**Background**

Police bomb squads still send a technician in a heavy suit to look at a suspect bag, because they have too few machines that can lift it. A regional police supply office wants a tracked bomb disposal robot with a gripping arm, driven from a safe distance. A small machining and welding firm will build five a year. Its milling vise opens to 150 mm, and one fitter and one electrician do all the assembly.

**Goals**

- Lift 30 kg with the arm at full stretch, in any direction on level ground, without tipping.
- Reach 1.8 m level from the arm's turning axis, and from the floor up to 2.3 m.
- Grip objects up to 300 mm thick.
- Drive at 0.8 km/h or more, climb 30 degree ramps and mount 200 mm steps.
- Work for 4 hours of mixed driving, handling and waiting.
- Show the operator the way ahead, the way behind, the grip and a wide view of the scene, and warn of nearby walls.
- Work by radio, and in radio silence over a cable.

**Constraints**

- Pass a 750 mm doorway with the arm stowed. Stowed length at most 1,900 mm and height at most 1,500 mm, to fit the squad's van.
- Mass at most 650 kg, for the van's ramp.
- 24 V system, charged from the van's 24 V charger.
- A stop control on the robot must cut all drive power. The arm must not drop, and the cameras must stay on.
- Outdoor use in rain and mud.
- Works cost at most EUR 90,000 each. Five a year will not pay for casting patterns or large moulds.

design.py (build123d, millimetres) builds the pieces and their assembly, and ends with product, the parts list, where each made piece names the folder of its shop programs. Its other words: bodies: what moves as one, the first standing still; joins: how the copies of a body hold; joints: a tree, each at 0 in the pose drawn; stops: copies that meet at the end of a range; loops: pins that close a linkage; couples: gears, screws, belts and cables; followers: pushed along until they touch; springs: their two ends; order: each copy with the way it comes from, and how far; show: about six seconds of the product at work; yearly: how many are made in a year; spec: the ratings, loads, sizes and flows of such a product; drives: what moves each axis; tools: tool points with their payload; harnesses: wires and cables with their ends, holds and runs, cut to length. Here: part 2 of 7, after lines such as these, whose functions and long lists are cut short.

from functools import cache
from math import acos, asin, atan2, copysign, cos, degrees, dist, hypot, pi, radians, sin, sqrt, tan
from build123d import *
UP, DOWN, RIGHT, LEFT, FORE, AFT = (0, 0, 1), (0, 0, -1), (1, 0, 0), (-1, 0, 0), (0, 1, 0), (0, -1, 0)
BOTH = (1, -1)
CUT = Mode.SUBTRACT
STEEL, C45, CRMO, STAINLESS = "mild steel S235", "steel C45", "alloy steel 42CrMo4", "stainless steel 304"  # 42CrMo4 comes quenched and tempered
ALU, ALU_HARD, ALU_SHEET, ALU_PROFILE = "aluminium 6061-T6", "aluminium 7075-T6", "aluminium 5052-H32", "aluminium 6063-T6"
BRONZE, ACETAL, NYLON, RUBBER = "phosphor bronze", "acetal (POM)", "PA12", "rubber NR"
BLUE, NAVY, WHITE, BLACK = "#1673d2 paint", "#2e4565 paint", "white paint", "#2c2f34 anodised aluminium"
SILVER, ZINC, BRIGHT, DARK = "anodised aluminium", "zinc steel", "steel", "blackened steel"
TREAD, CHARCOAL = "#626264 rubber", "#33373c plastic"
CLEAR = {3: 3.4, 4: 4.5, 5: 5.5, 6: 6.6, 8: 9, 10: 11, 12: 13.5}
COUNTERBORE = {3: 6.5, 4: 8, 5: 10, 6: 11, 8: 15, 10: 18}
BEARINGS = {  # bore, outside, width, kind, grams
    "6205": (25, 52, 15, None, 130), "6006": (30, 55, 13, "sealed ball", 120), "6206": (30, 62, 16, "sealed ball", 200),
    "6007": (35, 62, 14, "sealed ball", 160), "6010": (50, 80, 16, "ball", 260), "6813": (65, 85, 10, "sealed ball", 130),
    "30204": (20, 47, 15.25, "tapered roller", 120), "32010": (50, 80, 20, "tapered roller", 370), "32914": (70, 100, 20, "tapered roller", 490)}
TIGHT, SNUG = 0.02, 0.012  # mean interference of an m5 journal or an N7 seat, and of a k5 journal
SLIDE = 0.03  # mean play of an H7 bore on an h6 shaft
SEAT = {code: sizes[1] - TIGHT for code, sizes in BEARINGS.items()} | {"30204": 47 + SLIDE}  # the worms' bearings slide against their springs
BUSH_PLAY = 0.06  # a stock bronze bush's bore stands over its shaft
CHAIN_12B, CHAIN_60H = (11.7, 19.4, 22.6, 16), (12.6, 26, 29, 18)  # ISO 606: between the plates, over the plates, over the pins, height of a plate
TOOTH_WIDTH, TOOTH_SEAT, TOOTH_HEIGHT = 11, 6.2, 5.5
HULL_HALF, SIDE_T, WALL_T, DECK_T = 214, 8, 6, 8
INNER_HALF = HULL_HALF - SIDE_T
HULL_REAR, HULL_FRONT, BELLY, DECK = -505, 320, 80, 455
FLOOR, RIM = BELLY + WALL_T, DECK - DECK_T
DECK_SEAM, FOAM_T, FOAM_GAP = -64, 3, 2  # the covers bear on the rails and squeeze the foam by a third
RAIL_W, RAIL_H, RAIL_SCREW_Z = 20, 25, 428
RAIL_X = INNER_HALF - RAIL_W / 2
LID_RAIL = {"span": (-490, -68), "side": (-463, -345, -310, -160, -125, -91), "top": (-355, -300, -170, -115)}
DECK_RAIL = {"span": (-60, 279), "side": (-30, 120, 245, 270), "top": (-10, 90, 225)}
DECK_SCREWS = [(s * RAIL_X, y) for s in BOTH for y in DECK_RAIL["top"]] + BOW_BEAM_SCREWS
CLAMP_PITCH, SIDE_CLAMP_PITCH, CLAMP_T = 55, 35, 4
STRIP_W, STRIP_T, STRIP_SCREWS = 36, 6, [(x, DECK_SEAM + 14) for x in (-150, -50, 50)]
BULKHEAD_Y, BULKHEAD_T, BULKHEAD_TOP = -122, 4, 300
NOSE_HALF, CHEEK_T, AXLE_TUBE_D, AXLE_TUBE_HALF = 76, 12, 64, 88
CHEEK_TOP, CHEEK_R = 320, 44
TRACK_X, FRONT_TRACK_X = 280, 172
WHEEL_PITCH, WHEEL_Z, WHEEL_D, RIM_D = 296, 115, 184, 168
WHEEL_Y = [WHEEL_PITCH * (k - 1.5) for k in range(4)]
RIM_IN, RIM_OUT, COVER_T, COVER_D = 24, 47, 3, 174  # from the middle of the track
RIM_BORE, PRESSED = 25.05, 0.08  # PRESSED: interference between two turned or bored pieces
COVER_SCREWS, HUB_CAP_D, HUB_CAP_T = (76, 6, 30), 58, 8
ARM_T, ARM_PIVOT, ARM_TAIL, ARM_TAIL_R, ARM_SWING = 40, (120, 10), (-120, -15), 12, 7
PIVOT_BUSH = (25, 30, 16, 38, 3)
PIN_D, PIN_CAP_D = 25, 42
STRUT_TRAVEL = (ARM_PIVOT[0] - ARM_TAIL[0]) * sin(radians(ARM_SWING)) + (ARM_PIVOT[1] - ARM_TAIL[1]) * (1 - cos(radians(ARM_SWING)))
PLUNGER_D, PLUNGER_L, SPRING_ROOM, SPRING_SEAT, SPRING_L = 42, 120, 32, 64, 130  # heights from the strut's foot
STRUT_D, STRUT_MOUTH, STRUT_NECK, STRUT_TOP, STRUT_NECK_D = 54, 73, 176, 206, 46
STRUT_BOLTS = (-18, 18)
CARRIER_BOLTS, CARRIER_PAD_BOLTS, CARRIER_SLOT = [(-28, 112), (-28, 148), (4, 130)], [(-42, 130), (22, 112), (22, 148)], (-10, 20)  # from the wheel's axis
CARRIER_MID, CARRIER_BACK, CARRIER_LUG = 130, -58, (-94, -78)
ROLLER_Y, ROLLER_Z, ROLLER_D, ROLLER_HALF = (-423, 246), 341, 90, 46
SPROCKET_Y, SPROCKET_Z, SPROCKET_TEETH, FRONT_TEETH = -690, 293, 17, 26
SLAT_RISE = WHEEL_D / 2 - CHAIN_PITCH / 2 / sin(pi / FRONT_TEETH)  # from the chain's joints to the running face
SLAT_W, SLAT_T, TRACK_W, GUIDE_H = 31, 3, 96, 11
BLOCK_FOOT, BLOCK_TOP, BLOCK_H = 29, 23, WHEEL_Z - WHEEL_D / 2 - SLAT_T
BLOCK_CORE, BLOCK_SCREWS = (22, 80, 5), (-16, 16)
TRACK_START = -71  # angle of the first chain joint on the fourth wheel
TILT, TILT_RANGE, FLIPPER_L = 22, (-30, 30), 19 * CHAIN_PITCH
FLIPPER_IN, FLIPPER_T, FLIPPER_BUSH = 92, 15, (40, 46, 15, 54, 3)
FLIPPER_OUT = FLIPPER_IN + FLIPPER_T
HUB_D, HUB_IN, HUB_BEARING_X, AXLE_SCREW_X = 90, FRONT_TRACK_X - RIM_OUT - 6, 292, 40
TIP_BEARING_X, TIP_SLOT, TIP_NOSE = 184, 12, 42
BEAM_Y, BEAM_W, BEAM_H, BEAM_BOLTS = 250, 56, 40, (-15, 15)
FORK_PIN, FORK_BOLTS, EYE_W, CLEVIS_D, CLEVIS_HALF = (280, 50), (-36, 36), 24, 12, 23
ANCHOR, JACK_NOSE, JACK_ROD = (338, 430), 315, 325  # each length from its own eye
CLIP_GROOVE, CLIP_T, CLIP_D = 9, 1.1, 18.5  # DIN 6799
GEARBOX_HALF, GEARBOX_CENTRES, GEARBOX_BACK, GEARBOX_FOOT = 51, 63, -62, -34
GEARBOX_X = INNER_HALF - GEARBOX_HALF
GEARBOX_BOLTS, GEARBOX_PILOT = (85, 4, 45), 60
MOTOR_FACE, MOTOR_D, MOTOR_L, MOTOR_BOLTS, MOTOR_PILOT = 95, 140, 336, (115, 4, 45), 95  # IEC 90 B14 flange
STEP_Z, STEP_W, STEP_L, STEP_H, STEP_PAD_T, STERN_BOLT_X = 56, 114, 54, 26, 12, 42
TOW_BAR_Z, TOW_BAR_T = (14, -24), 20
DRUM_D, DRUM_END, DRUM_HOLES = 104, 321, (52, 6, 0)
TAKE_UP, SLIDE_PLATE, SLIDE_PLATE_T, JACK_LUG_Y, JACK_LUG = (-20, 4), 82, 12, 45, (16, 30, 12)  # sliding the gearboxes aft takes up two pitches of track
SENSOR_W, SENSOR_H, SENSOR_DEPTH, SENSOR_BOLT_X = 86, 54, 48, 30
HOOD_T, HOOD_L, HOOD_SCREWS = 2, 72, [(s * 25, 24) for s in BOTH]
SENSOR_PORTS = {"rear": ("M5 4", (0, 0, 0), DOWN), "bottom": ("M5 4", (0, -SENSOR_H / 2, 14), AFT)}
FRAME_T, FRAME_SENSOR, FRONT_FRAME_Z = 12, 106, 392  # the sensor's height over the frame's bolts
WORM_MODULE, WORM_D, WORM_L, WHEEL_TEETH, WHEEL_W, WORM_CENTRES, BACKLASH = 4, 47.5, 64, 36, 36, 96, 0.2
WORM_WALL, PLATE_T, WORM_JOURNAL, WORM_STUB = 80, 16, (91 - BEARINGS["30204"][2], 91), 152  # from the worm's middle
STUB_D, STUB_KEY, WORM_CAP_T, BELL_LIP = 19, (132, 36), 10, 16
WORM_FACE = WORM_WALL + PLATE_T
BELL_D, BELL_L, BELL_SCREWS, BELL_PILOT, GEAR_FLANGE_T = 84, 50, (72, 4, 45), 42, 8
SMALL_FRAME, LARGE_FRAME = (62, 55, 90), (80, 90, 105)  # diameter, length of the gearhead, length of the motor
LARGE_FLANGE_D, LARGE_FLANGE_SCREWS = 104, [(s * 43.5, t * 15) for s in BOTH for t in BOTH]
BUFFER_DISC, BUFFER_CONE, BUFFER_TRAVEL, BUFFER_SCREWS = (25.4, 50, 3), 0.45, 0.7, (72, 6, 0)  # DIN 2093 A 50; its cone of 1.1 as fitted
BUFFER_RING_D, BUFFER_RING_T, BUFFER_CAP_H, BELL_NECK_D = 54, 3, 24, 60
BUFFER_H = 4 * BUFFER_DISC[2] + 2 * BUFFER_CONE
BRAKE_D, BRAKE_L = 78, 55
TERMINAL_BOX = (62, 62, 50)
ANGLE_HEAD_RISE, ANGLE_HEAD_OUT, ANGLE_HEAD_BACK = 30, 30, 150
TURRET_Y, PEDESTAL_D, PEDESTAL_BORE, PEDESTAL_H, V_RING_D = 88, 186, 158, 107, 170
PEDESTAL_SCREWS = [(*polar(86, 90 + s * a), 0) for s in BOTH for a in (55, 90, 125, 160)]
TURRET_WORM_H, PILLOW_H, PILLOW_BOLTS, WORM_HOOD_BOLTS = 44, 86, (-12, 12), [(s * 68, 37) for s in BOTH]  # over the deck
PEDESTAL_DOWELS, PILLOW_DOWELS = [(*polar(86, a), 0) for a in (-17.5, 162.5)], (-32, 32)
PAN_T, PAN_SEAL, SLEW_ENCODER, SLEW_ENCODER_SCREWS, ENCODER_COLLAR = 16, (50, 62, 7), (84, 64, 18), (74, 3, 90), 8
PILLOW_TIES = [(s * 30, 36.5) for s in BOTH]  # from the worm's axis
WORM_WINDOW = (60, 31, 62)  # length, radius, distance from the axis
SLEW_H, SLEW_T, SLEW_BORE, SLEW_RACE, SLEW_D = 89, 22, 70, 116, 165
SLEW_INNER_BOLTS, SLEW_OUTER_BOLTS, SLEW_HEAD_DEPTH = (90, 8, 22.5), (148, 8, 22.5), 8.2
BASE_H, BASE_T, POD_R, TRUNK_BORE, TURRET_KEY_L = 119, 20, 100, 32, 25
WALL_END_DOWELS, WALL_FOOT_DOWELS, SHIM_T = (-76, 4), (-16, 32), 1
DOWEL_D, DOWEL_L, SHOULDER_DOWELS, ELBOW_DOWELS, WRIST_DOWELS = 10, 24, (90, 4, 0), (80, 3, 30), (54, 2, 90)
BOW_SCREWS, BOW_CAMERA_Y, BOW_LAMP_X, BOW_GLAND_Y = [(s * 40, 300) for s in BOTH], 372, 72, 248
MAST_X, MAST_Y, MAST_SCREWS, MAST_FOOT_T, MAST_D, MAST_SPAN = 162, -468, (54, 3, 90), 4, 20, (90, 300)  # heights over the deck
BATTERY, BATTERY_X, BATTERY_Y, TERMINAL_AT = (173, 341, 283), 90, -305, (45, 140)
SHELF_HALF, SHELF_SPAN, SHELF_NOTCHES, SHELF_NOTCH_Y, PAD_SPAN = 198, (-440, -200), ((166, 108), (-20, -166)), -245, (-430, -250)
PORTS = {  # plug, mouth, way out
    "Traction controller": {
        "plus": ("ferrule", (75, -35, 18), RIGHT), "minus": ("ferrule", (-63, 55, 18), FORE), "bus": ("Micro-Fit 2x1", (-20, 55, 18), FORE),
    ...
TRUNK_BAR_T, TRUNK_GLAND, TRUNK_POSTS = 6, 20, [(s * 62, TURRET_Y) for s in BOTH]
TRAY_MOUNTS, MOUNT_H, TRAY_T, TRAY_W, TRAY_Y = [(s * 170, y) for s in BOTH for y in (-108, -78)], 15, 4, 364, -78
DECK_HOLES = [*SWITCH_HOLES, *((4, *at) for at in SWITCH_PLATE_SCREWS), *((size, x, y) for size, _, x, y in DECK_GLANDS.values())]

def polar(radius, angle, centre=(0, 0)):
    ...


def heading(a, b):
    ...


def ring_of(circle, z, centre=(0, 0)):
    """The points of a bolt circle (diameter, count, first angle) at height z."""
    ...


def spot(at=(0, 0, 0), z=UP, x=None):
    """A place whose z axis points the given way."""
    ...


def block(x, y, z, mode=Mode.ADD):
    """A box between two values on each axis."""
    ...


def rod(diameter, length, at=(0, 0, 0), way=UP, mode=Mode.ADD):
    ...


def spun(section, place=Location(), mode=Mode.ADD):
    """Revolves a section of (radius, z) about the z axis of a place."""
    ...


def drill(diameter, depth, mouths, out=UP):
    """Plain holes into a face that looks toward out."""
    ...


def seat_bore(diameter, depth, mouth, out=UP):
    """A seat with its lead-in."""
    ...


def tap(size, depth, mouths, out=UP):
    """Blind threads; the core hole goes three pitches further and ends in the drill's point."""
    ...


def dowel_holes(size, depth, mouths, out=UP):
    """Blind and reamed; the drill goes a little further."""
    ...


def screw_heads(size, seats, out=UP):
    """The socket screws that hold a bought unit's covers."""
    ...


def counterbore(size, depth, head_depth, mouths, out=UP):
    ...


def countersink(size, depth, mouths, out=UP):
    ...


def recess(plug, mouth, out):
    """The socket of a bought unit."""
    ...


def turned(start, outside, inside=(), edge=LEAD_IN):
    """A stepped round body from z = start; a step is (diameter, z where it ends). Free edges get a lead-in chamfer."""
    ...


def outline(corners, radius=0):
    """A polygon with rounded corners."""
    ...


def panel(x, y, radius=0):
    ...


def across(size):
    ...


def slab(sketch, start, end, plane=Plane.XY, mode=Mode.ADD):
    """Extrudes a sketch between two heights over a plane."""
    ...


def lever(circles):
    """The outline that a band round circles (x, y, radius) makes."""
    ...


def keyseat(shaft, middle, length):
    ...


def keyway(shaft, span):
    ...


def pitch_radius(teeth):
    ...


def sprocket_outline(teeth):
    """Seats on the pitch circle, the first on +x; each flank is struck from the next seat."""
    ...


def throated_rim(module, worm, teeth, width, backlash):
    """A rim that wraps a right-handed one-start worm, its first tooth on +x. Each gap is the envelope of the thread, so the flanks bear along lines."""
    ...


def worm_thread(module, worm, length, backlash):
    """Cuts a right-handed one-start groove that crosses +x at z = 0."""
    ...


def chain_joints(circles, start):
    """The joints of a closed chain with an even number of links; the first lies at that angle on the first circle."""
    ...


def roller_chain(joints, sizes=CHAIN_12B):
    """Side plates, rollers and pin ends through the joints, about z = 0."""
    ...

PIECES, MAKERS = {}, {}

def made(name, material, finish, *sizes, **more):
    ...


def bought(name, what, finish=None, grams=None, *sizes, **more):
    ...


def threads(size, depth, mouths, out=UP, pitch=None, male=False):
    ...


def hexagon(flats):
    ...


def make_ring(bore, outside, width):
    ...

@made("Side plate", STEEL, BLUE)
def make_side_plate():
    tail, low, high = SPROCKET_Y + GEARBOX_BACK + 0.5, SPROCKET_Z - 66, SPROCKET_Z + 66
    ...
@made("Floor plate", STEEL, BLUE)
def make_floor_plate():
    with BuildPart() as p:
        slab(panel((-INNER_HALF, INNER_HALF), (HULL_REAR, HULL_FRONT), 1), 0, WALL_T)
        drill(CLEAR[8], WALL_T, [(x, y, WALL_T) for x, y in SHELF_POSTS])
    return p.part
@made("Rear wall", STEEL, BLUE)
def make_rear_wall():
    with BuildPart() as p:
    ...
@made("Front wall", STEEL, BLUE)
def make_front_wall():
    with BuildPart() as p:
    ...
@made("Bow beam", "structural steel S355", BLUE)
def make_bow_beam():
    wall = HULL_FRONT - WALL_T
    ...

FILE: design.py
@made("Bulkhead", STEEL, BLUE)
def make_bulkhead():
    with BuildPart() as p:  # parts the batteries from the electronics
        corner = 10
        slab(outline([(corner - INNER_HALF, FLOOR), (INNER_HALF - corner, FLOOR), (INNER_HALF, FLOOR + corner), (INNER_HALF, BULKHEAD_TOP), (-INNER_HALF, BULKHEAD_TOP), (-INNER_HALF, FLOOR + corner)]), 0, BULKHEAD_T)
    return p.part


@made("Tray ledge", STEEL, BLUE)
def make_tray_ledge():
    with BuildPart() as p:  # carries the boards under the battery lid's front edge
        slab(panel(across(TRAY_W), (BULKHEAD_Y - BULKHEAD_T, DECK_SEAM - 2), 4), 0, WALL_T)
        drill(6, WALL_T, [(x, y, WALL_T) for x, y in TRAY_MOUNTS])
    return p.part


NOSE = [(HULL_FRONT + 2, BELLY + 8, 2), (WHEEL_Y[3], WHEEL_Z, CHEEK_R), (HULL_FRONT + 2, CHEEK_TOP, 2)]


@made("Nose cheek", STEEL, BLUE)
def make_nose_cheek():
    with BuildPart() as p:
        slab(lever(NOSE), 0, CHEEK_T)
        drill(AXLE_TUBE_D + 0.4, CHEEK_T, [(WHEEL_Y[3], WHEEL_Z, CHEEK_T)])
    return p.part


@made("Nose plate", STEEL, BLUE)
def make_nose_plate():
    with BuildPart() as p:
        slab(panel(across(2 * (NOSE_HALF - CHEEK_T)), (30, 185), 1), 0, WALL_T)
    return p.part


@made("Axle tube", STEEL, BLUE)
def make_axle_tube():
    with BuildPart() as p:
        turned(-AXLE_TUBE_HALF, [(AXLE_TUBE_D, AXLE_TUBE_HALF)], [(FLIPPER_BUSH[0] + BUSH_PLAY, AXLE_TUBE_HALF)], edge=1)
        counterbore(10, 14, 3, [(AXLE_TUBE_D / 2, 0, s * AXLE_SCREW_X) for s in BOTH], RIGHT)
    return p.part


@made("Anchor lug", STEEL, BLUE)
def make_anchor_lug():
    back = HULL_FRONT - ANCHOR[0] + 1
    with BuildPart() as p:
        slab(lever([(back, -30, 1), (0, 0, 16), (back, 18, 1)]), 0, 10)
        drill(CLEVIS_D, 10, [(0, 0, 10)])
    return p.part


@made("Jack lug", STEEL, BLUE)
def make_jack_lug():
    wide, high, thick = JACK_LUG
    with BuildPart() as p:  # takes the screw that pushes a gearbox aft
        block(across(wide), across(high), (0, thick))
        drill(8, thick, [(0, 0, thick)])
    return p.part


@made("Lid rail", ALU, SILVER, LID_RAIL)
@made("Deck rail", STEEL, ZINC, DECK_RAIL)
def make_rail(rail):
    with BuildPart() as p:
        block(across(RAIL_W), rail["span"], (-RAIL_H, 0))
        drill(6, RAIL_W, [(RAIL_W / 2, y, RAIL_SCREW_Z - RIM) for y in rail["side"]], RIGHT)
        tap(6, 16, [(0, y, 0) for y in rail["top"]])
    return p.part


@made("Hull gasket", "foam", "black rubber")
def make_hull_gasket():
    with BuildPart() as p:
        slab(panel((-HULL_HALF, HULL_HALF), (HULL_REAR, HULL_FRONT), 3), 0, FOAM_T)
        slab(panel((-INNER_HALF, INNER_HALF), (HULL_REAR + WALL_T, HULL_FRONT - WALL_T)), 0, FOAM_T, mode=CUT)
    return p.part


@made("Seam gasket", "foam", "black rubber", 2 * HULL_HALF, DECK_T - 1, FOAM_T)
@made("Battery pad", "foam", "black rubber", BATTERY[0] - 20, PAD_SPAN[1] - PAD_SPAN[0], 2 * FOAM_T)
def make_foam_strip(length, width, thickness):
    with BuildPart() as p:
        slab(panel(across(length), across(width), 1), 0, thickness)
    return p.part


@made("Battery lid", ALU, BLUE)
def make_battery_lid():
    with BuildPart() as p:
        slab(panel((-HULL_HALF, HULL_HALF), (HULL_REAR, DECK_SEAM - FOAM_GAP), 3), 0, DECK_T)
        drill(CLEAR[6], DECK_T, [(s * RAIL_X, y, DECK_T) for s in BOTH for y in LID_RAIL["top"]])
        for s in BOTH:
            drill(5, DECK_T, ring_of(MAST_SCREWS, DECK_T, (s * MAST_X, MAST_Y)))
    return p.part


@made("Lid clamp plate", ALU, BLUE, CLAMP_PITCH)
@made("Lid side plate", ALU, BLUE, SIDE_CLAMP_PITCH)
def make_lid_clamp_plate(pitch):
    with BuildPart() as p:
        slab(panel(across(34), across(CLAMP_PITCH + 25), 3), 0, CLAMP_T)
        drill(CLEAR[6], CLAMP_T, [(0, y, CLAMP_T) for y in across(pitch)])
    return p.part


@made("Seam strip", ALU, BLUE)
def make_seam_strip():
    with BuildPart() as p:
        slab(panel((-HULL_HALF + 2, HULL_HALF - 2), (DECK_SEAM, DECK_SEAM + STRIP_W), 3), 0, STRIP_T)
        drill(CLEAR[6], STRIP_T, [(x, y, STRIP_T) for x, y in STRIP_SCREWS])
    return p.part


# ======== Running gear ========


@made("Wheel rim", ALU, "#77777a paint")
def make_wheel_rim():
    with BuildPart() as p:
        turned(ARM_T / 2, [(33, RIM_IN), (RIM_D, RIM_OUT)], [(RIM_BORE, RIM_OUT)])
        tap(5, 12, ring_of(COVER_SCREWS, RIM_OUT))
    return p.part


@made("Front rim", ALU, "#77777a paint")
def make_front_rim():
    with BuildPart() as p:
        turned(RIM_IN, [(RIM_D, RIM_OUT)], [(HUB_D, RIM_OUT)])
    return p.part


@made("Tyre", RUBBER, "#6d6b68 rubber")
def make_tyre():
    with BuildPart() as p:
        spun([(RIM_D / 2, RIM_IN), (WHEEL_D / 2, RIM_IN), (WHEEL_D / 2, RIM_OUT - 2), (WHEEL_D / 2 - 2, RIM_OUT), (RIM_D / 2, RIM_OUT)])
    return p.part


@made("Wheel cover", ALU, BLUE)
def make_wheel_cover():
    with BuildPart() as p:
        turned(0, [(COVER_D, COVER_T)], [(HUB_CAP_D + 0.6, COVER_T)], edge=0)
        drill(CLEAR[5], COVER_T, ring_of(COVER_SCREWS, COVER_T))
    return p.part


@made("Wheel axle", C45, BRIGHT)
def make_wheel_axle():
    with BuildPart() as p:
        turned(0.5 - RIM_OUT, [(25 + SNUG, -5), (31, 5), (25 + SNUG, RIM_OUT - 0.5)])
        for s in BOTH:
            tap(8, 16, [(0, 0, s * (RIM_OUT - 0.5))], (0, 0, s))
    return p.part


@made("Hub cap", ALU, SILVER, HUB_CAP_D, HUB_CAP_T)
@made("Pin cap", ALU, SILVER, PIN_CAP_D, 6)
@made("Axle end washer", STEEL, ZINC, 33, 6)
def make_end_cap(diameter, thickness):
    with BuildPart() as p:
        turned(0, [(diameter, thickness)], edge=1)
        countersink(8, thickness, [(0, 0, thickness)])
    return p.part


@made("Dust cap", ALU, SILVER)
def make_dust_cap():
    with BuildPart() as p:
        turned(-8.5, [(SEAT["6205"] + PRESSED, -0.5), (HUB_CAP_D, HUB_CAP_T)], edge=0.8)
    return p.part


def wheel_bore():
    """Two 6205 seats with a shoulder between them."""
    rod(46, ARM_T, (0, 0, -ARM_T / 2), mode=CUT)
    for s in BOTH:
        seat_bore(SEAT["6205"], 15, (0, 0, s * ARM_T / 2), (0, 0, s))


@made("Swing arm", ALU, BLUE)
def make_swing_arm():
    with BuildPart() as p:
        with BuildSketch(Plane.XY.offset(-ARM_T / 2)) as plan:
            add(lever([(ARM_TAIL[0], ARM_TAIL[1] - 18, ARM_TAIL_R), (0, 0, 36), (*ARM_PIVOT, 22), (0, 0, 36)]))
            add(lever([(ARM_TAIL[0], ARM_TAIL[1] - 18, ARM_TAIL_R), (*ARM_TAIL, ARM_TAIL_R)]))
            fillet(plan.vertices().sort_by_distance((ARM_TAIL[0] + ARM_TAIL_R, ARM_TAIL[1]))[0], 8)
        extrude(amount=ARM_T)
        wheel_bore()
        for s in BOTH:
            seat_bore(PIVOT_BUSH[1], ARM_T, (*ARM_PIVOT, s * ARM_T / 2), (0, 0, s))
    return p.part


PIVOT_HALF = ARM_T / 2 + PIVOT_BUSH[4] + 0.2


@made("Pivot pin", C45, ZINC, PIVOT_HALF, PIN_D)
@made("Roller pin", C45, ZINC, ROLLER_HALF + 0.3, PIN_D - 0.15)
def make_stub_pin(half, journal):
    with BuildPart() as p:
        turned(HULL_HALF - TRACK_X, [(40, -half), (journal, half)])
        tap(12, 22, [(0, 0, HULL_HALF - TRACK_X)], DOWN)
        tap(8, 18, [(0, 0, half)])
    return p.part


@made("Return roller", ACETAL, "#45464a plastic")
def make_return_roller():
    with BuildPart() as p:
        turned(-ROLLER_HALF, [(ROLLER_D, -RIM_IN), (40, RIM_IN), (ROLLER_D, ROLLER_HALF)], [(PIN_D, ROLLER_HALF)], edge=0)
        chamfer(p.edges().filter_by(lambda e: abs(e.center().Z) > ROLLER_HALF - 0.1 and e.geom_type == GeomType.CIRCLE), 1)
    return p.part


@made("Wheel carrier", ALU, BLUE)
def make_wheel_carrier():
    with BuildPart() as p:
        slab(lever([(0, 0, 36), (30, 100, 8), (30, 156, 8), (CARRIER_BACK + 8, 156, 8), (CARRIER_BACK + 8, 100, 8)]), *across(ARM_T))
        wheel_bore()
        for y, z in CARRIER_BOLTS:
            slab(lever([(y + end, z, CLEAR[10] / 2) for end in CARRIER_SLOT]), *across(ARM_T), mode=CUT)
        drill(8, 50, [(CARRIER_BACK, CARRIER_MID, 0)], LEFT)
    return p.part


PAD_T = TRACK_X - ARM_T / 2 - HULL_HALF


@made("Carrier pad", ALU, BLUE)
def make_carrier_pad():
    with BuildPart() as p:  # its lug takes the screw that evens out the two tracks' tension
        block((CARRIER_LUG[0], 36), across(64), (0, PAD_T))
        block(CARRIER_LUG, across(64), (PAD_T, PAD_T + ARM_T / 2 + 12))
        drill(CLEAR[8], 16, [(CARRIER_LUG[0], 0, PAD_T + ARM_T / 2)], LEFT)
        tap(10, 22, [(y, z - CARRIER_MID, PAD_T) for y, z in CARRIER_BOLTS])
        tap(10, 22, [(y, z - CARRIER_MID, 0) for y, z in CARRIER_PAD_BOLTS], DOWN)
    return p.part


@made("Strut tube", STEEL, BLUE)
def make_strut_tube():
    with BuildPart() as p:
        turned(STRUT_MOUTH, [(STRUT_D, STRUT_NECK), (STRUT_NECK_D + PRESSED, STRUT_TOP)])
        for bore, end in ((PLUNGER_D, PLUNGER_L + STRUT_TRAVEL), (SPRING_ROOM, SPRING_SEAT + SPRING_L), (CLEAR[8], STRUT_TOP)):
            drill(bore, end - STRUT_MOUTH, [(0, 0, STRUT_MOUTH)], DOWN)
    return p.part


@made("Strut plunger", STAINLESS, "stainless steel")
def make_strut_plunger():
    with BuildPart() as p:
        turned(0, [(PLUNGER_D - 0.1, PLUNGER_L)], edge=1)
        drill(SPRING_ROOM, PLUNGER_L - SPRING_SEAT, [(0, 0, PLUNGER_L)])
        tap(8, 21, [(0, 0, SPRING_SEAT)])
    return p.part


@made("Strut spring", "spring steel", DARK)
def make_strut_spring():
    return make_ring(21, 30, SPRING_L)


@made("Strut bracket", ALU, BLUE)
def make_strut_bracket():
    height, back = STRUT_TOP - STRUT_NECK, HULL_HALF - TRACK_X
    with BuildPart() as p:
        slab(lever([(back + 2, -27, 2), (0, 0, 29), (back + 2, 27, 2)]), 0, height)
        seat_bore(STRUT_NECK_D, height, (0, 0, 0), DOWN)
        tap(8, 20, [(back, y, height / 2) for y in STRUT_BOLTS], LEFT)
    return p.part


MAIN_RUN = (((WHEEL_Y[3], WHEEL_Z, pitch_radius(FRONT_TEETH)), *((y, ROLLER_Z, ROLLER_D / 2 - SLAT_RISE) for y in ROLLER_Y[::-1]),
             (SPROCKET_Y, SPROCKET_Z, pitch_radius(SPROCKET_TEETH)), (WHEEL_Y[0], WHEEL_Z, pitch_radius(FRONT_TEETH))), TRACK_START)
FRONT_RUN = (((0, 0, pitch_radius(FRONT_TEETH)), (FLIPPER_L, 0, pitch_radius(FRONT_TEETH))), TRACK_START - TILT + 360 * 19 / FRONT_TEETH)
SPROCKET_PHASE = heading((SPROCKET_Y, SPROCKET_Z), min(chain_joints(*MAIN_RUN)))


def slat_places(run):
    """On every second link: x along the chain, z outward, the origin on the running face."""
    joints, places = chain_joints(*run), []
    for a, b in zip(joints[::2], joints[1::2]):
        way = heading(a, b) if abs(heading(a, b)) > 2 else 0  # the floor lays a slat flat
        middle, out = polar(dist(a, b) / 2, way, a), polar(1, way - 90)
        rise = SLAT_RISE + max((x - middle[0]) * out[0] + (y - middle[1]) * out[1] + r for x, y, r in run[0])
        places.append(spot((*polar(rise, way - 90, middle), 0), (*out, 0), (*polar(1, way), 0)))
    return places


TRACK_CHAIN = "roller chain 12B-1, {} links, with a drilled steel slat riveted to every outer link"


@bought("Main track chain", TRACK_CHAIN.format(len(chain_joints(*MAIN_RUN))), "#77746e paint", 10500, MAIN_RUN)
@bought("Front track chain", TRACK_CHAIN.format(len(chain_joints(*FRONT_RUN))), "#77746e paint", 4500, FRONT_RUN)
def make_track_chain(run):
    with BuildPart() as slat:
        block(across(SLAT_W), across(TRACK_W), (0, SLAT_T))
        for s in BOTH:
            block(across(11), (s * (CHAIN_12B[1] / 2 - 1), s * (CHAIN_12B[1] / 2 + 1)), (-SLAT_RISE, 0))
            block(across(22), (s * (RIM_IN - 3.5), s * (RIM_IN - 0.5)), (-GUIDE_H, 0))  # guides the track between the tyres
        drill(CLEAR[5], SLAT_T, [(0, y, SLAT_T) for y in BLOCK_SCREWS])
    with BuildPart() as p:
        roller_chain(chain_joints(*run))
        add([slat.part.moved(place) for place in slat_places(run)], clean=False)
    return p.part


@made("Track block", RUBBER, TREAD)
def make_track_block():
    with BuildPart() as p:
        slab(outline([(-BLOCK_FOOT / 2, 0), (BLOCK_FOOT / 2, 0), (BLOCK_TOP / 2, BLOCK_H), (-BLOCK_TOP / 2, BLOCK_H)]), *across(TRACK_W), Plane.XZ)
        slab(outline([(-TRACK_W / 2, 0), (TRACK_W / 2, 0), (TRACK_W / 2 - 2, BLOCK_H), (2 - TRACK_W / 2, BLOCK_H)]), *across(SLAT_W), Plane.YZ, Mode.INTERSECT)
        block(across(BLOCK_CORE[0]), across(BLOCK_CORE[1]), (0, BLOCK_CORE[2]), CUT)
    return p.part


@made("Block core", STEEL, BRIGHT)
def make_block_core():
    wide, long, thick = BLOCK_CORE
    with BuildPart() as p:  # the rubber is vulcanised onto it
        block(across(wide), across(long), (0, thick))
        drill(5, thick, [(0, y, thick) for y in BLOCK_SCREWS])
    return p.part


# ======== Front tracks ========


@made("Front axle", CRMO, ZINC)
def make_front_axle():
    with BuildPart() as p:
        turned(12, [(FLIPPER_BUSH[0], FLIPPER_OUT + 0.5), (48, HUB_IN - 3), (42, HUB_IN), (35, HUB_IN + 15), (33, HUB_BEARING_X), (25, HUB_BEARING_X + 14.5)])
        tap(8, 18, [(0, 0, HUB_BEARING_X + 14.5)])
        tap(10, 20, [(FLIPPER_BUSH[0] / 2, 0, AXLE_SCREW_X)], RIGHT)
    return p.part


@made("Front hub", ALU, SILVER, (FRONT_TRACK_X, TRACK_X), "6007", HUB_BEARING_X)
@made("Tip hub", ALU, SILVER, (FRONT_TRACK_X,), "6205", TIP_BEARING_X)
def make_hub(tracks, inner_bearing, outer_x):
    end = tracks[-1] + RIM_OUT - 0.5
    seat, width = SEAT[inner_bearing], BEARINGS[inner_bearing][2]
    with BuildPart() as p:
        turned(HUB_IN, [(HUB_D + 10, FRONT_TRACK_X - RIM_OUT), (HUB_D - 0.06, end + 0.5)], [(seat, HUB_IN + width), (46, outer_x), (SEAT["6205"], end), (HUB_CAP_D + 1, end + 0.5)])
        tap(5, 12, ring_of(COVER_SCREWS, end + 0.5))
        for x in tracks:
            keyseat(HUB_D, x, 40)
    return p.part


@made("Hub spacer", ALU, SILVER, HUB_D, HUB_D + 14, TRACK_X - FRONT_TRACK_X - 2 * RIM_OUT)
def make_spacer(bore, outside, length):
    with BuildPart() as p:
        turned(0, [(outside, length)], [(bore, length)])
    return p.part


@made("Front sprocket", C45, DARK, FRONT_TEETH, HUB_D, HUB_D + 18, (-RIM_IN, RIM_IN))
@made("Drive sprocket", C45, DARK, SPROCKET_TEETH, 35, 64, (-RIM_IN, RIM_IN))
def make_sprocket(teeth, bore, hub, span):
    with BuildPart() as p:
        slab(sprocket_outline(teeth), *across(TOOTH_WIDTH))
        rod(bore + 2, TOOTH_WIDTH, (0, 0, -TOOTH_WIDTH / 2), mode=CUT)
        turned(span[0], [(hub, span[1])], [(bore + SLIDE, span[1])])
        keyway(bore, span)
    return p.part


@made("Front arm", STEEL, BLUE)
def make_front_arm():
    with BuildPart() as p:
        slab(lever([(0, 0, 42), (FLIPPER_L + TIP_NOSE - 8, -24, 8), (FLIPPER_L + TIP_NOSE - 8, 24, 8)]), 0, FLIPPER_T)
        seat_bore(FLIPPER_BUSH[1], FLIPPER_T, (0, 0, 0), DOWN)
        slab(lever([(FLIPPER_L + end, 0, 10.2) for end in across(TIP_SLOT)]), 0, FLIPPER_T, mode=CUT)
        drill(CLEAR[10], FLIPPER_T, [(BEAM_Y + y, 0, FLIPPER_T) for y in BEAM_BOLTS])
        drill(CLEAR[6], TIP_NOSE - 12, [(FLIPPER_L + TIP_NOSE, 0, FLIPPER_T / 2)], RIGHT)
    return p.part


@made("Tip axle", CRMO, ZINC, threads=threads(20, 17, [(0, 0, FLIPPER_IN + 1)], pitch=1.5, male=True))
def make_tip_axle():
    with BuildPart() as p:  # slides in the arm's slot to tension the front track
        turned(FLIPPER_IN - 16, [(20, FLIPPER_OUT), (44, HUB_IN - 3), (32, HUB_IN), (25, TIP_BEARING_X + 14.5)])
        tap(8, 18, [(0, 0, TIP_BEARING_X + 14.5)])
        drill(6, 20, [(10, 0, FLIPPER_IN + FLIPPER_T / 2)], RIGHT)
    return p.part


@made("Cross beam", ALU, BLUE)
def make_cross_beam():
    with BuildPart() as p:
        block(across(BEAM_W), across(BEAM_H), (-FLIPPER_IN, FLIPPER_IN))
        for s in BOTH:
            tap(10, 24, [(y, 0, s * FLIPPER_IN) for y in BEAM_BOLTS], (0, 0, s))
        tap(10, 22, [(y, BEAM_H / 2, x) for y in BEAM_BOLTS for x in FORK_BOLTS], FORE)
    return p.part


@made("Actuator fork", ALU, BLUE)
def make_actuator_fork():
    pin = (FORK_PIN[0] - BEAM_Y, FORK_PIN[1] - BEAM_H / 2)
    with BuildPart() as p:
        slab(panel((-BEAM_W / 2, pin[0] + 18), across(96), 4), 0, 12)
        for s in BOTH:
            block((pin[0] - 20, pin[0] + 18), (s * (EYE_W / 2 + 1), s * CLEVIS_HALF), (12, pin[1] + 17))
        drill(CLEAR[10], 12, [(y, x, 12) for y in BEAM_BOLTS for x in FORK_BOLTS])
        drill(CLEVIS_D, 2 * CLEVIS_HALF, [(pin[0], CLEVIS_HALF, pin[1])], FORE)
    return p.part


@made("Clevis pin", CRMO, ZINC, 2 * CLEVIS_HALF)
def make_clip_pin(grip):
    with BuildPart() as p:
        turned(-3, [(16, 0), (CLEVIS_D - 0.05, grip + 0.1), (CLIP_GROOVE, grip + 0.2 + CLIP_T), (CLEVIS_D - 0.05, grip + 4)])
    return p.part


ROD_EYE = polar(hypot(*FORK_PIN), TILT + heading((0, 0), FORK_PIN), (WHEEL_Y[3], WHEEL_Z))
ACTUATOR_L = dist(ANCHOR, ROD_EYE)
ACTUATOR = "travelling-screw jack actuator 24 V 250 W, 10 kN, stroke 210, with tail tube, self-locking, potentiometer and limit switches"


@bought("Tilt actuator case", ACTUATOR, "#c9ccd0 paint", 7500)
def make_tilt_actuator_case():
    with BuildPart() as p:
        slab(lever([(0, 0, 16), (50, 0, 20)]), *across(EYE_W))
        slab(panel((100, 240), (-48, 82), 8), *across(90))
        slab(panel((230, 268), (-42, 60), 6), *across(80))
        rod(52, 236, (40, 0, 0), RIGHT)
        rod(25, 22, (18, 0, 0), RIGHT)
        rod(44, JACK_NOSE - 276, (276, 0, 0), RIGHT)  # at full stroke 84 of the rod stay in this guide and the nut behind it
        rod(30.2, JACK_NOSE, (44, 0, 0), RIGHT, CUT)
        rod(21, 24, (20, 0, 0), RIGHT, CUT)
        block((236, 262), (-28, 46), (40, 40.6))  # rating plate
        for s in BOTH:
            screw_heads(4, [(x, y, s * 45) for x in (110, 222) for y in (-38, 72)], (0, 0, s))
        drill(CLEVIS_D, EYE_W, [(0, 0, EYE_W / 2)])
    return p.part


@bought("Tilt actuator rod", ACTUATOR, "chrome", 1300)
def make_tilt_actuator_rod():
    with BuildPart() as p:
        slab(lever([(-40, 0, 8), (0, 0, 15)]), *across(EYE_W))
        rod(30, JACK_ROD - 54, (-30, 0, 0), LEFT)
        rod(20, 24, (24 - JACK_ROD, 0, 0), LEFT)
        drill(CLEVIS_D, EYE_W, [(0, 0, EYE_W / 2)])
    return p.part


# ======== Traction drives and stern ========

GEARBOX = "worm gearbox size 63, 60:1, hollow shaft 28, tapered bearings, oil bath and lip seals"
TRACTION_MOTOR = "permanent-magnet DC motor 24 V 1100 W 3000 rpm with spring brake and encoder"
GEARBOX_SIDE_HOLES = [[(s * GEARBOX_HALF, y, z) for y, z, _ in ring_of(GEARBOX_BOLTS, 0)] for s in BOTH]
TOW_HOLES = [(s * STERN_BOLT_X, GEARBOX_BACK, z) for s in BOTH for z in (*TOW_BAR_Z, -STEP_Z)]


@bought("Traction gearbox case", GEARBOX, "aluminium", 5200,
        threads=threads(8, 16, GEARBOX_SIDE_HOLES[0], RIGHT) + threads(8, 16, GEARBOX_SIDE_HOLES[1], LEFT) + threads(8, 18, TOW_HOLES, AFT))
def make_traction_gearbox_case():
    with BuildPart() as p:
        slab(panel((GEARBOX_BACK, 70), across(144), 14), *across(62), Plane.YZ)
        block(across(2 * GEARBOX_HALF), (GEARBOX_BACK, GEARBOX_FOOT), across(144))
        rod(100, 2 * GEARBOX_HALF, (-GEARBOX_HALF, 0, 0), RIGHT)
        rod(GEARBOX_PILOT, 2 * GEARBOX_HALF + 6, (-GEARBOX_HALF - 3, 0, 0), RIGHT)
        rod(70, MOTOR_FACE + 72, (0, GEARBOX_CENTRES, -72))
        rod(MOTOR_D + 4, 10, (0, GEARBOX_CENTRES, MOTOR_FACE - 10))
        for z in range(-60, 21, 20):  # cooling ribs
            block(across(84), (45, 102), (z - 2, z + 2))
        rod(45.4, 120, (-60, 0, 0), RIGHT, CUT)
        rod(104, 30, (-15, 0, 0), RIGHT, CUT)
        spun([(0, -60), (12.7, -60), (12.7, 50), (18.2, 50), (18.2, MOTOR_FACE - 3), (MOTOR_PILOT / 2, MOTOR_FACE - 3), (MOTOR_PILOT / 2, MOTOR_FACE), (0, MOTOR_FACE)], Pos(0, GEARBOX_CENTRES), CUT)
        drill(CLEAR[8], 10, ring_of(MOTOR_BOLTS, MOTOR_FACE, (0, GEARBOX_CENTRES)))
        drill(8, 16, GEARBOX_SIDE_HOLES[0], RIGHT)
        drill(8, 16, GEARBOX_SIDE_HOLES[1], LEFT)
        drill(8, 18, TOW_HOLES, AFT)
        drill(CLEAR[8], GEARBOX_FOOT - GEARBOX_BACK, [(s * STERN_BOLT_X, GEARBOX_BACK, STEP_Z) for s in BOTH], AFT)
    return p.part


@bought("Traction gearbox wheel", GEARBOX, "bronze", 2400)
def make_traction_gearbox_wheel():
    with BuildPart() as p:
        turned(-56, [(45, -14), (100, 14), (45, 56)], [(28, 56)])
        keyway(28, (-56, 56))
    return p.part


@bought("Traction gearbox worm", GEARBOX, BRIGHT, 700)
def make_traction_gearbox_worm():
    with BuildPart() as p:
        turned(-59.8, [(25, 50.2), (36, MOTOR_FACE - 3.1)])
        drill(19, 39, [(0, 0, MOTOR_FACE - 3)])
        block((0, 12.3), across(6), (MOTOR_FACE - 42, MOTOR_FACE), CUT)
    return p.part


@bought("Traction motor", TRACTION_MOTOR, NAVY, 15500, threads=threads(8, 16, ring_of(MOTOR_BOLTS, 0), DOWN))
def make_traction_motor():
    r, cowl = MOTOR_D / 2, MOTOR_L - 85
    with BuildPart() as p:
        spun([(10.2, -3), (MOTOR_PILOT / 2, -3), (MOTOR_PILOT / 2, 0), (r - 1, 0), (r - 1, 22), (r - 3, 22), (r - 3, cowl), (r, cowl), (r, MOTOR_L - 10), (r - 3, MOTOR_L - 3),
              (r - 9, MOTOR_L), (r - 14, MOTOR_L), (r - 16, MOTOR_L - 3), (0, MOTOR_L - 3), (0, cowl + 0.2), (10.2, cowl + 0.2), (10.2, 221), (41, 221), (41, 29), (10.2, 29)])
        for circle in ((90, 16, 0), (60, 10, 0), (30, 5, 0)):  # the cowl's grille
            drill(11, 4, ring_of(circle, MOTOR_L - 3))
        slab(panel(across(44), (135, 200), 5), r - 10, r + 14, Plane.YZ)  # terminal box
        label = Plane.XY.offset(92) * outline([(0, 0), polar(2 * r, 158), polar(2 * r, 202)])
        add(Solid.extrude(label.face(), (0, 0, 32)) & (Solid.make_cylinder(r - 2.2, MOTOR_L) - Solid.make_cylinder(r - 4, MOTOR_L)))  # rating plate
        screw_heads(3, [(r + 14, y, z) for y in across(32) for z in (141, 194)], RIGHT)
        spun([(r - 0.8, MOTOR_L - 34), (r, MOTOR_L - 35), (r, MOTOR_L - 31), (r - 0.8, MOTOR_L - 32)], mode=CUT)  # seam of the cowl's cap
        for a in (0, 120, 240):
            screw_heads(4, [(*polar(r - 0.3, a), cowl + 10)], (*polar(1, a), 0))
        drill(8, 16, ring_of(MOTOR_BOLTS, 0), DOWN)
    return p.part


@bought("Traction rotor", TRACTION_MOTOR, BRIGHT, 6500)
def make_traction_rotor():
    with BuildPart() as p:
        turned(-40, [(19, -3), (20, 30), (80, 220), (20, MOTOR_L - 85)])
        block((0, 12), across(6), (-38, -6))
    return p.part


@made("Sprocket shaft", CRMO, ZINC)
def make_sprocket_shaft():
    start, end = GEARBOX_X - 55.5, TRACK_X + RIM_IN - 0.5
    with BuildPart() as p:
        turned(start, [(28 - SLIDE, GEARBOX_X + 56), (44, TRACK_X - RIM_IN), (35, end)])
        keyseat(28, GEARBOX_X, 80)
        keyseat(35, TRACK_X, 40)
        tap(8, 16, [(0, 0, start)], DOWN)
        tap(10, 20, [(0, 0, end)])
    return p.part


@made("Slide plate", STEEL, BLUE)
def make_slide_plate():
    with BuildPart() as p:  # clamps the gearbox over the side plate's slots
        slab(panel(across(SLIDE_PLATE), across(SLIDE_PLATE), 8), 0, SLIDE_PLATE_T)
        drill(48, SLIDE_PLATE_T, [(0, 0, SLIDE_PLATE_T)])
        drill(CLEAR[8], SLIDE_PLATE_T, ring_of(GEARBOX_BOLTS, SLIDE_PLATE_T))
    return p.part


@made("Sprocket drum", STEEL, "#4c4c4e paint")
def make_sprocket_drum():
    length = DRUM_END - TRACK_X - RIM_IN
    with BuildPart() as p:
        turned(-6, [(DRUM_D, length)], [(64.2, 0), (CLEAR[10], length - 9), (34, length - 3), (78, length)], edge=0.8)
        drill(7, length - 3, ring_of(DRUM_HOLES, length - 3))
    return p.part


@made("Stern step", ALU, BLUE)
def make_stern_step():
    with BuildPart() as p:
        slab(panel(across(STEP_W), (-STEP_L, 0), 3), *across(STEP_H))
        counterbore(8, STEP_L, STEP_L - 20, [(s * STERN_BOLT_X, -STEP_L, 0) for s in BOTH], AFT)
    return p.part


@made("Step buffer", RUBBER, TREAD)
def make_step_buffer():
    with BuildPart() as p:
        slab(panel(across(STEP_W - 4), across(STEP_H), 3), 0, STEP_PAD_T)
    return p.part


@made("Tow bar", STEEL, "#37363a paint")
def make_tow_bar():
    with BuildPart() as p:
        block(across(2 * INNER_HALF + 8), across(25), (0, TOW_BAR_T))
        drill(CLEAR[8], TOW_BAR_T, [(s * GEARBOX_X + t * STERN_BOLT_X, 0, TOW_BAR_T) for s in BOTH for t in BOTH])
    return p.part


# ======== Range sensors ========

SENSOR_BACK_HOLES = [(s * SENSOR_BOLT_X, 0, 0) for s in BOTH]
SENSOR_TOP_HOLES = [(x, SENSOR_H / 2, z) for x, z in HOOD_SCREWS]


@bought("Range sensor", "ultrasonic range sensor 12 V 0.3 W, sealed, with rear and bottom sockets", "#f47a12 plastic", 240, threads=threads(5, 10, SENSOR_BACK_HOLES, DOWN) + threads(4, 8, SENSOR_TOP_HOLES, FORE))
def make_range_sensor():
    with BuildPart() as p:
        slab(panel(across(SENSOR_W), across(SENSOR_H), 4), 0, SENSOR_DEPTH)
        drill(34, 8, [(0, 2, SENSOR_DEPTH)])
        drill(5, 10, SENSOR_BACK_HOLES, DOWN)
        drill(4, 8, SENSOR_TOP_HOLES, FORE)
        for port in SENSOR_PORTS.values():
            recess(*port)
    return p.part

@bought("Range sensor transducer", PIECES["Range sensor"]["bought"], "#3a2f2c plastic", 10)
def make_range_sensor_transducer():
    with BuildPart() as p:
        rod(34, 4, (0, 2, SENSOR_DEPTH - 8))
    return p.part


HOOD_HALF = SENSOR_W / 2 + 1
HOOD_CHEEK = [(0, HOOD_T), (HOOD_L, HOOD_T), (HOOD_L, 12), (SENSOR_DEPTH - 6, SENSOR_H), (0, SENSOR_H)]  # forward and down from the roof's inner face


@made("Sensor hood", ALU_SHEET, BLUE)
def make_sensor_hood():
    with BuildPart() as p:
        slab(panel(across(2 * (HOOD_HALF + HOOD_T)), (-2 * SENSOR_H, HOOD_T), 2 * HOOD_T), -HOOD_L, 0, Plane.XZ)
        slab(panel(across(2 * HOOD_HALF), (-3 * SENSOR_H, 0), HOOD_T), -HOOD_L, 0, Plane.XZ, CUT)
        slab(outline([(y, -z) for y, z in HOOD_CHEEK[:1:-1]] + [(HOOD_L, HOOD_T), (0, HOOD_T)]), *across(2 * SENSOR_W), Plane.YZ, Mode.INTERSECT)
        drill(CLEAR[4], HOOD_T, [(x, y, HOOD_T) for x, y in HOOD_SCREWS])
    return p.part


@made("Sensor frame", ALU, BLUE)
def make_sensor_frame():
    half, top = GEARBOX_HALF, FRAME_SENSOR + SENSOR_H / 2
    with BuildPart() as p:
        slab(outline([(-half, -9), (-33, -9), (-33, 64), (33, 64), (33, -9), (half, -9), (half, top + 12), (25, top + 28), (-25, top + 28), (-half, top + 12)], 6), 0, FRAME_T)
        slab(lever([(x, top + 11, 6) for x in across(36)]), 0, FRAME_T, mode=CUT)  # lifting eye
        drill(8, FRAME_T, [(s * STERN_BOLT_X, 0, FRAME_T) for s in BOTH])
        drill(CLEAR[5], FRAME_T, [(s * SENSOR_BOLT_X, FRAME_SENSOR, FRAME_T) for s in BOTH])
    return p.part


# ======== Worm stages ========


@made("Worm", CRMO, BRIGHT)
def make_worm():
    (near, far), body, half = WORM_JOURNAL, WORM_D - 2.5 * WORM_MODULE - 1.5, WORM_L / 2
    with BuildPart() as p:
        turned(-far, [(20 + TIGHT, -near), (28, 8 - near), (body, -half), (WORM_D + 2 * WORM_MODULE, half), (body, near - 8), (28, near), (20 + TIGHT, far), (STUB_D - SLIDE, WORM_STUB)])
        keyseat(STUB_D, *STUB_KEY)
        worm_thread(WORM_MODULE, WORM_D, WORM_L, BACKLASH)
    return p.part


WORM_WHEEL = "throated worm wheel DIN 3975, centrifugally cast CuSn12Ni, module {}, {} teeth, one start, finish-bored {}"


@bought("Worm wheel", WORM_WHEEL.format(WORM_MODULE, WHEEL_TEETH, 50), "bronze", None, 50, material=BRONZE)
@bought("Shoulder worm wheel", WORM_WHEEL.format(WORM_MODULE, WHEEL_TEETH, 70), "bronze", None, 70, material=BRONZE)
@bought("Wrist worm wheel", WORM_WHEEL.format(WORM_MODULE, WHEEL_TEETH, 30), "bronze", None, 30, material=BRONZE)
def make_worm_wheel(bore):
    with BuildPart() as p:  # 1050 N m press its flanks with 540 MPa, where DIN 3996 allows 830 for 1500 hours
        throated_rim(WORM_MODULE, WORM_D, WHEEL_TEETH, WHEEL_W, BACKLASH)
        r, half = (bore + SLIDE) / 2, WHEEL_W / 2
        spun([(0, -half), (r + 0.5, -half), (r, 0.5 - half), (r, half - 0.5), (r + 0.5, half), (0, half)], mode=CUT)
        keyway(bore, across(WHEEL_W))
    return p.part


@made("Worm cap", ALU, BLACK)
def make_worm_cap():
    with BuildPart() as p:
        turned(-2, [(47 - 0.1, 0), (BELL_D, WORM_CAP_T)])
        drill(CLEAR[6], WORM_CAP_T, ring_of(BELL_SCREWS, WORM_CAP_T))
        drill(6, WORM_CAP_T + 2, [(0, 0, WORM_CAP_T)])
    return p.part


@bought("Grease nipple", "grease nipple DIN 71412 A M6", ZINC, 3, threads=threads(6, 5, [(0, 0, 0)], male=True))
def make_grease_nipple():
    with BuildPart() as p:  # the worm cases are filled with fluid gear grease
        spun([(0, -5), (3, -5), (3, 3), (2.2, 5), (3.2, 7), (2, 10), (0, 10)])
        slab(hexagon(7), 0, 3)
    return p.part


@made("Motor bell", ALU, SILVER)
def make_motor_bell():
    with BuildPart() as p:
        turned(-2, [(47 - 0.1, 0), (BELL_D, 12), (BELL_NECK_D, BELL_L - 12), (BELL_D, BELL_L)], [(21, BELL_LIP), (BELL_PILOT + SLIDE, BELL_L)], edge=0)
        drill(CLEAR[6], BELL_L, ring_of(BELL_SCREWS, BELL_L))
    return p.part


BUFFER_CAGE = [(BUFFER_RING_D, BUFFER_RING_T + BUFFER_TRAVEL), (BUFFER_DISC[1] + 0.5, BUFFER_RING_T + BUFFER_H + SHIM_T)]


@made("Large motor bell", ALU, SILVER)
def make_large_motor_bell():
    with BuildPart() as p:
        turned(0, [(BELL_D, 12), (BELL_NECK_D, BELL_L - 12), (LARGE_FLANGE_D, BELL_L)], [*BUFFER_CAGE, (BELL_PILOT + SLIDE, BELL_L)], edge=0)
        drill(CLEAR[6], BELL_L, ring_of(BUFFER_SCREWS, BELL_L))
        drill(COUNTERBORE[6], 12, ring_of(BUFFER_SCREWS, BELL_L))
        drill(6, 12, [(x, y, BELL_L) for x, y in LARGE_FLANGE_SCREWS])
    return p.part


@made("Buffer cap", ALU, BLACK)
def make_buffer_cap():
    with BuildPart() as p:
        turned(0, [(BELL_D, 12), (BELL_NECK_D, BUFFER_CAP_H)], [*BUFFER_CAGE, (0, BUFFER_CAP_H)], edge=0.3)
        drill(6, BUFFER_CAP_H, [(0, 0, BUFFER_CAP_H)])
        drill(CLEAR[6], 12, ring_of(BUFFER_SCREWS, 12))
    return p.part


@made("Buffer ring", CRMO, BRIGHT)
def make_buffer_ring():
    with BuildPart() as p:  # relieved, so that it bears on the bearing's outer ring only
        turned(WORM_JOURNAL[1] - WORM_FACE, [(47 - 0.05, 0), (BUFFER_RING_D - 0.06, BUFFER_RING_T)], [(40, -1.5), (21, BUFFER_RING_T)], edge=0.3)
    return p.part


@bought("Buffer spring pack", "four disc springs DIN 2093 A 50 x 25.4 x 3 in two nested pairs, 14.2 high when free", DARK, 137, material="spring steel")
def make_buffer_spring_pack():
    bore, rim, pair = BUFFER_DISC[0] / 2, BUFFER_DISC[1] / 2, 2 * BUFFER_DISC[2]
    lower = [(bore, BUFFER_CONE), (rim - 0.5, 0), (rim, 0), (rim, pair)]
    with BuildPart() as p:
        spun([*lower, (bore + 0.5, BUFFER_H / 2), *((r, BUFFER_H - z) for r, z in lower[::-1])])
    return p.part


bought("Buffer washer", "hardened shim ring DIN 988 40 x 50 x 1", BRIGHT, 6, 40, 50, SHIM_T)(make_ring)


@bought("Disc spring", "disc spring DIN 2093 A 45 x 22.4 x 2.5, 3.5 high when free", DARK, 24, material="spring steel")
def make_disc_spring():
    with BuildPart() as p:  # turret and wrist, whose thrust stays under 8 kN: fitted half flat, a pair preloads the bearings with 5 kN and is flat at 10
        spun([(11.2, 0.5), (22, 0), (22.5, 0), (22.5, 2.5), (11.7, 3), (11.2, 3)])
    return p.part


def gear_flange(diameter=BELL_D):
    turned(-2, [(BELL_PILOT, 0), (diameter, GEAR_FLANGE_T)])


def output_bearing():
    spun([(0, -2), (17.2, -2), (17.2, 10.2), (10.1, 10.2), (10.1, 20), (13.1, 20), (13.1, 28), (0, 28)], mode=CUT)


def flange_screws(frame):
    return [(x, y, GEAR_FLANGE_T) for x, y in LARGE_FLANGE_SCREWS] if frame == LARGE_FRAME else ring_of(BELL_SCREWS, GEAR_FLANGE_T)


def make_gearhead(frame):
    diameter, length, _ = frame
    with BuildPart() as p:
        gear_flange(LARGE_FLANGE_D if frame == LARGE_FRAME else BELL_D)
        turned(GEAR_FLANGE_T, [(diameter - 2, length - 14), (diameter - 6, length - 10), (diameter - 1, length)])
        output_bearing()
        drill(CLEAR[6], GEAR_FLANGE_T, flange_screws(frame))
    return p.part


def make_angle_gearhead():
    with BuildPart() as p:
        gear_flange()
        slab(panel(across(80), (-40, 62), 12), GEAR_FLANGE_T, 2 * ANGLE_HEAD_OUT - 4)
        turned(2 * ANGLE_HEAD_OUT - 4, [(58, 2 * ANGLE_HEAD_OUT + 2)], edge=1)
        spun([(0, 38), (24, 38), (24, 50), (34, 50), (34, 66), (28, 66), (28, 74), (0, 74)], spot((0, ANGLE_HEAD_RISE, ANGLE_HEAD_OUT), LEFT))
        output_bearing()
        counterbore(6, 70, 70 - GEAR_FLANGE_T, ring_of(BELL_SCREWS, 70))
    return p.part


def make_gearmotor_shaft():
    mouth, floor = BELL_LIP + 1 - BELL_L, WORM_STUB + 1 - WORM_FACE - BELL_L
    with BuildPart() as p:
        turned(mouth, [(34, 10), (20, 20.1), (26, 27.9)])
        seat_bore(STUB_D, floor - mouth, (0, 0, mouth), DOWN)
        keyway(STUB_D, (mouth, floor))
    return p.part


def make_motor_can(diameter, length):
    with BuildPart() as p:
        turned(0, [(diameter, length)], edge=1)
    return p.part


BRAKE_TOP_HOLES = [(s * 11, BRAKE_D / 2, BRAKE_L - 11) for s in BOTH]


def make_brake(corner):
    wide, deep, long = TERMINAL_BOX
    with BuildPart() as p:
        slab(panel(across(BRAKE_D), across(BRAKE_D), corner), 0, BRAKE_L)
        slab(panel(across(wide), (-30 - deep, -30), 5), 0, long)
        drill(16, 5, [(0, 0, BRAKE_L), (0, -deep - 8, long)])
        screw_heads(3, [(x, y, long) for x in across(wide - 12) for y in (-46, -24 - deep)] + ring_of((56, 4, 45), BRAKE_L))
        drill(4, 8, BRAKE_TOP_HOLES, FORE)
    return p.part


GEARMOTORS = {  # watts, ratio, frame, grams of gearhead and motor
    "turret": (220, 66, SMALL_FRAME, 1700, 2400), "shoulder": (400, 124, LARGE_FRAME, 2800, 2700),
    "elbow": (300, 100, LARGE_FRAME, 2800, 2700), "wrist": (300, 66, SMALL_FRAME, 1000, 1400)}
for axis, (watts, ratio, frame, gear_grams, motor_grams) in GEARMOTORS.items():
    angled = axis == "turret"
    unit = f"{'right-angle' if angled else 'planetary'} geared DC motor {frame[0]} mm, 24 V {watts} W 6000 rpm, intermittent duty, {ratio}:1, hollow shaft {STUB_D}, with spring brake and encoder"
    bought(f"{axis.title()} gearhead", unit, "aluminium", gear_grams, *[frame] * (not angled))(make_angle_gearhead if angled else make_gearhead)
    bought(f"{axis.title()} gearmotor shaft", unit, BRIGHT, 270)(make_gearmotor_shaft)
    bought(f"{axis.title()} motor", unit, "#2b2d31 paint", motor_grams, frame[0], ANGLE_HEAD_BACK + 16 if angled else frame[2])(make_motor_can)
    bought(f"{axis.title()} brake and encoder", unit, "aluminium", 1100, 38.5 if angled else 25, threads=threads(4, 8, BRAKE_TOP_HOLES, FORE))(make_brake)


def worm_seat(x, y, screws=BELL_SCREWS):
    for z, out in ((0, DOWN), (PLATE_T, UP)):
        seat_bore(SEAT["30204"], PLATE_T, (x, y, z), out)
    drill(6, PLATE_T, ring_of(screws, PLATE_T, (x, y)))


# ======== Turret ========

TURRET_WORM_Y = TURRET_Y + WORM_CENTRES
UNDER_DECK_M6 = [(x, TURRET_Y + y) for x, y, _ in PEDESTAL_SCREWS] + [(x, TURRET_WORM_Y + y) for x, y in WORM_HOOD_BOLTS]
UNDER_DECK_M8 = [(s * (WORM_WALL + PLATE_T / 2), TURRET_WORM_Y + y) for s in BOTH for y in PILLOW_BOLTS]
UNDER_DECK_DOWELS = [(s * (WORM_WALL + PLATE_T / 2), TURRET_WORM_Y + y) for s in BOTH for y in PILLOW_DOWELS]


@made("Turret deck", "structural steel S355", BLUE)
def make_turret_deck():
    with BuildPart() as p:
        slab(panel((-HULL_HALF, HULL_HALF), (DECK_SEAM, HULL_FRONT), 3), 0, DECK_T)
        drill(90, DECK_T, [(0, TURRET_Y, DECK_T)])
        drill(CLEAR[6], DECK_T, [(x, y, DECK_T) for x, y in UNDER_DECK_M6 + DECK_SCREWS])
        drill(CLEAR[8], DECK_T, [(x, y, DECK_T) for x, y in UNDER_DECK_M8])
        drill(8, DECK_T, [(x, TURRET_Y + y, DECK_T) for x, y, _ in PEDESTAL_DOWELS])
        drill(DOWEL_D, DECK_T, [(x, y, DECK_T) for x, y in UNDER_DECK_DOWELS])
        countersink(8, DECK_T, [(x, y, DECK_T) for x, y in TRUNK_POSTS])
        drill(6, DECK_T, [(x, y, DECK_T) for x, y in STRIP_SCREWS + BOW_SCREWS])
        for size, x, y in DECK_HOLES:
            drill(size, DECK_T, [(x, y, DECK_T)])
    return p.part


@made("Pedestal", ALU, BLACK)
def make_pedestal():
    with BuildPart() as p:
        turned(0, [(PEDESTAL_D, PEDESTAL_H), (V_RING_D, BASE_H - 4)], [(PEDESTAL_BORE, SLEW_H - 16), (SLEW_RACE + 14, SLEW_H), (SLEW_D + 0.15, BASE_H - 4)])
        slab(lever([(x, TURRET_WORM_H, WORM_WINDOW[1]) for x in across(WORM_WINDOW[0])]), -PEDESTAL_D / 2, -WORM_WINDOW[2], Plane.XZ, CUT)
        tap(6, 16, PEDESTAL_SCREWS, DOWN)
        dowel_holes(8, 13, PEDESTAL_DOWELS, DOWN)
        drill(6, 16, ring_of(SLEW_OUTER_BOLTS, SLEW_H))
    return p.part


@made("Pedestal floor", ALU, "aluminium")
def make_pedestal_floor():
    with BuildPart() as p:  # keeps the grease in the turret's worm case
        turned(0, [(PEDESTAL_BORE + PRESSED, 8), (SLEW_ENCODER[0] + 4, PAN_T)], [(PAN_SEAL[0] + 0.6, PAN_T - PAN_SEAL[2]), (PAN_SEAL[1], PAN_T)])
        tap(4, 9, ring_of(SLEW_ENCODER_SCREWS, 0), DOWN)
    return p.part


TURRET_ENCODER = "multi-turn absolute hollow-shaft encoder 12 V, bore 50 with set screw, CAN, with lead"


@bought("Turret encoder", TURRET_ENCODER, "#2b2d31 plastic", 90)
def make_turret_encoder():
    outside, bore, height = SLEW_ENCODER
    with BuildPart() as p:  # knows the turret's turn without power
        turned(0, [(outside, height)], [(bore + 0.4, height)])
        drill(CLEAR[4], height, ring_of(SLEW_ENCODER_SCREWS, height))
    return p.part


ENCODER_SET_SCREW = (SLEW_ENCODER[1] / 2, 0, -ENCODER_COLLAR / 2)


@bought("Turret encoder hub", TURRET_ENCODER, "aluminium", 80, threads=threads(4, 7, [ENCODER_SET_SCREW], RIGHT))
def make_turret_encoder_hub():
    _, outside, height = SLEW_ENCODER
    with BuildPart() as p:
        turned(-ENCODER_COLLAR, [(outside, height - 1)], [(50 + SLIDE, height - 1)])
        drill(4, 8, [ENCODER_SET_SCREW], RIGHT)
    return p.part


bought("Pedestal seal", "lip seal DIN 3760 50 x 62 x 7", "black rubber", 14, PAN_SEAL[0] - 0.4, PAN_SEAL[1] + 0.3, PAN_SEAL[2], material="rubber NBR")(make_ring)


@made("Worm pillow", ALU, BLACK)
def make_worm_pillow():
    with BuildPart() as p:
        slab(panel(across(BELL_D + 2), (-TURRET_WORM_H, PILLOW_H - TURRET_WORM_H), 3), 0, PLATE_T)
        worm_seat(0, 0)
        drill(CLEAR[6], PLATE_T, [(y, z, PLATE_T) for y, z in PILLOW_TIES])
        tap(8, 14, [(y, -TURRET_WORM_H, PLATE_T / 2) for y in PILLOW_BOLTS], AFT)
        dowel_holes(DOWEL_D, 9, [(y, -TURRET_WORM_H, PLATE_T / 2) for y in PILLOW_DOWELS], AFT)
    return p.part


@made("Worm hood", ALU, BLACK)
def make_worm_hood():
    with BuildPart() as p:
        block(across(2 * WORM_WALL), (-43, 43), (0, PILLOW_H))
        rod(PEDESTAL_D + 0.4, PILLOW_H, (0, -WORM_CENTRES, 0), mode=CUT)
        block(across(2 * WORM_WALL), (-31, 31), (0, TURRET_WORM_H + 31), CUT)
        tap(6, 16, [(x, y, 0) for x, y in WORM_HOOD_BOLTS], DOWN)
        for s in BOTH:  # it ties the pillows against the worm's thrust
            outer, inner = ((s * WORM_WALL, y, TURRET_WORM_H + z) for y, z in PILLOW_TIES)
            tap(6, 12, [outer], (s, 0, 0))
            drill(6, 24, [inner], (s, 0, 0))
    return p.part
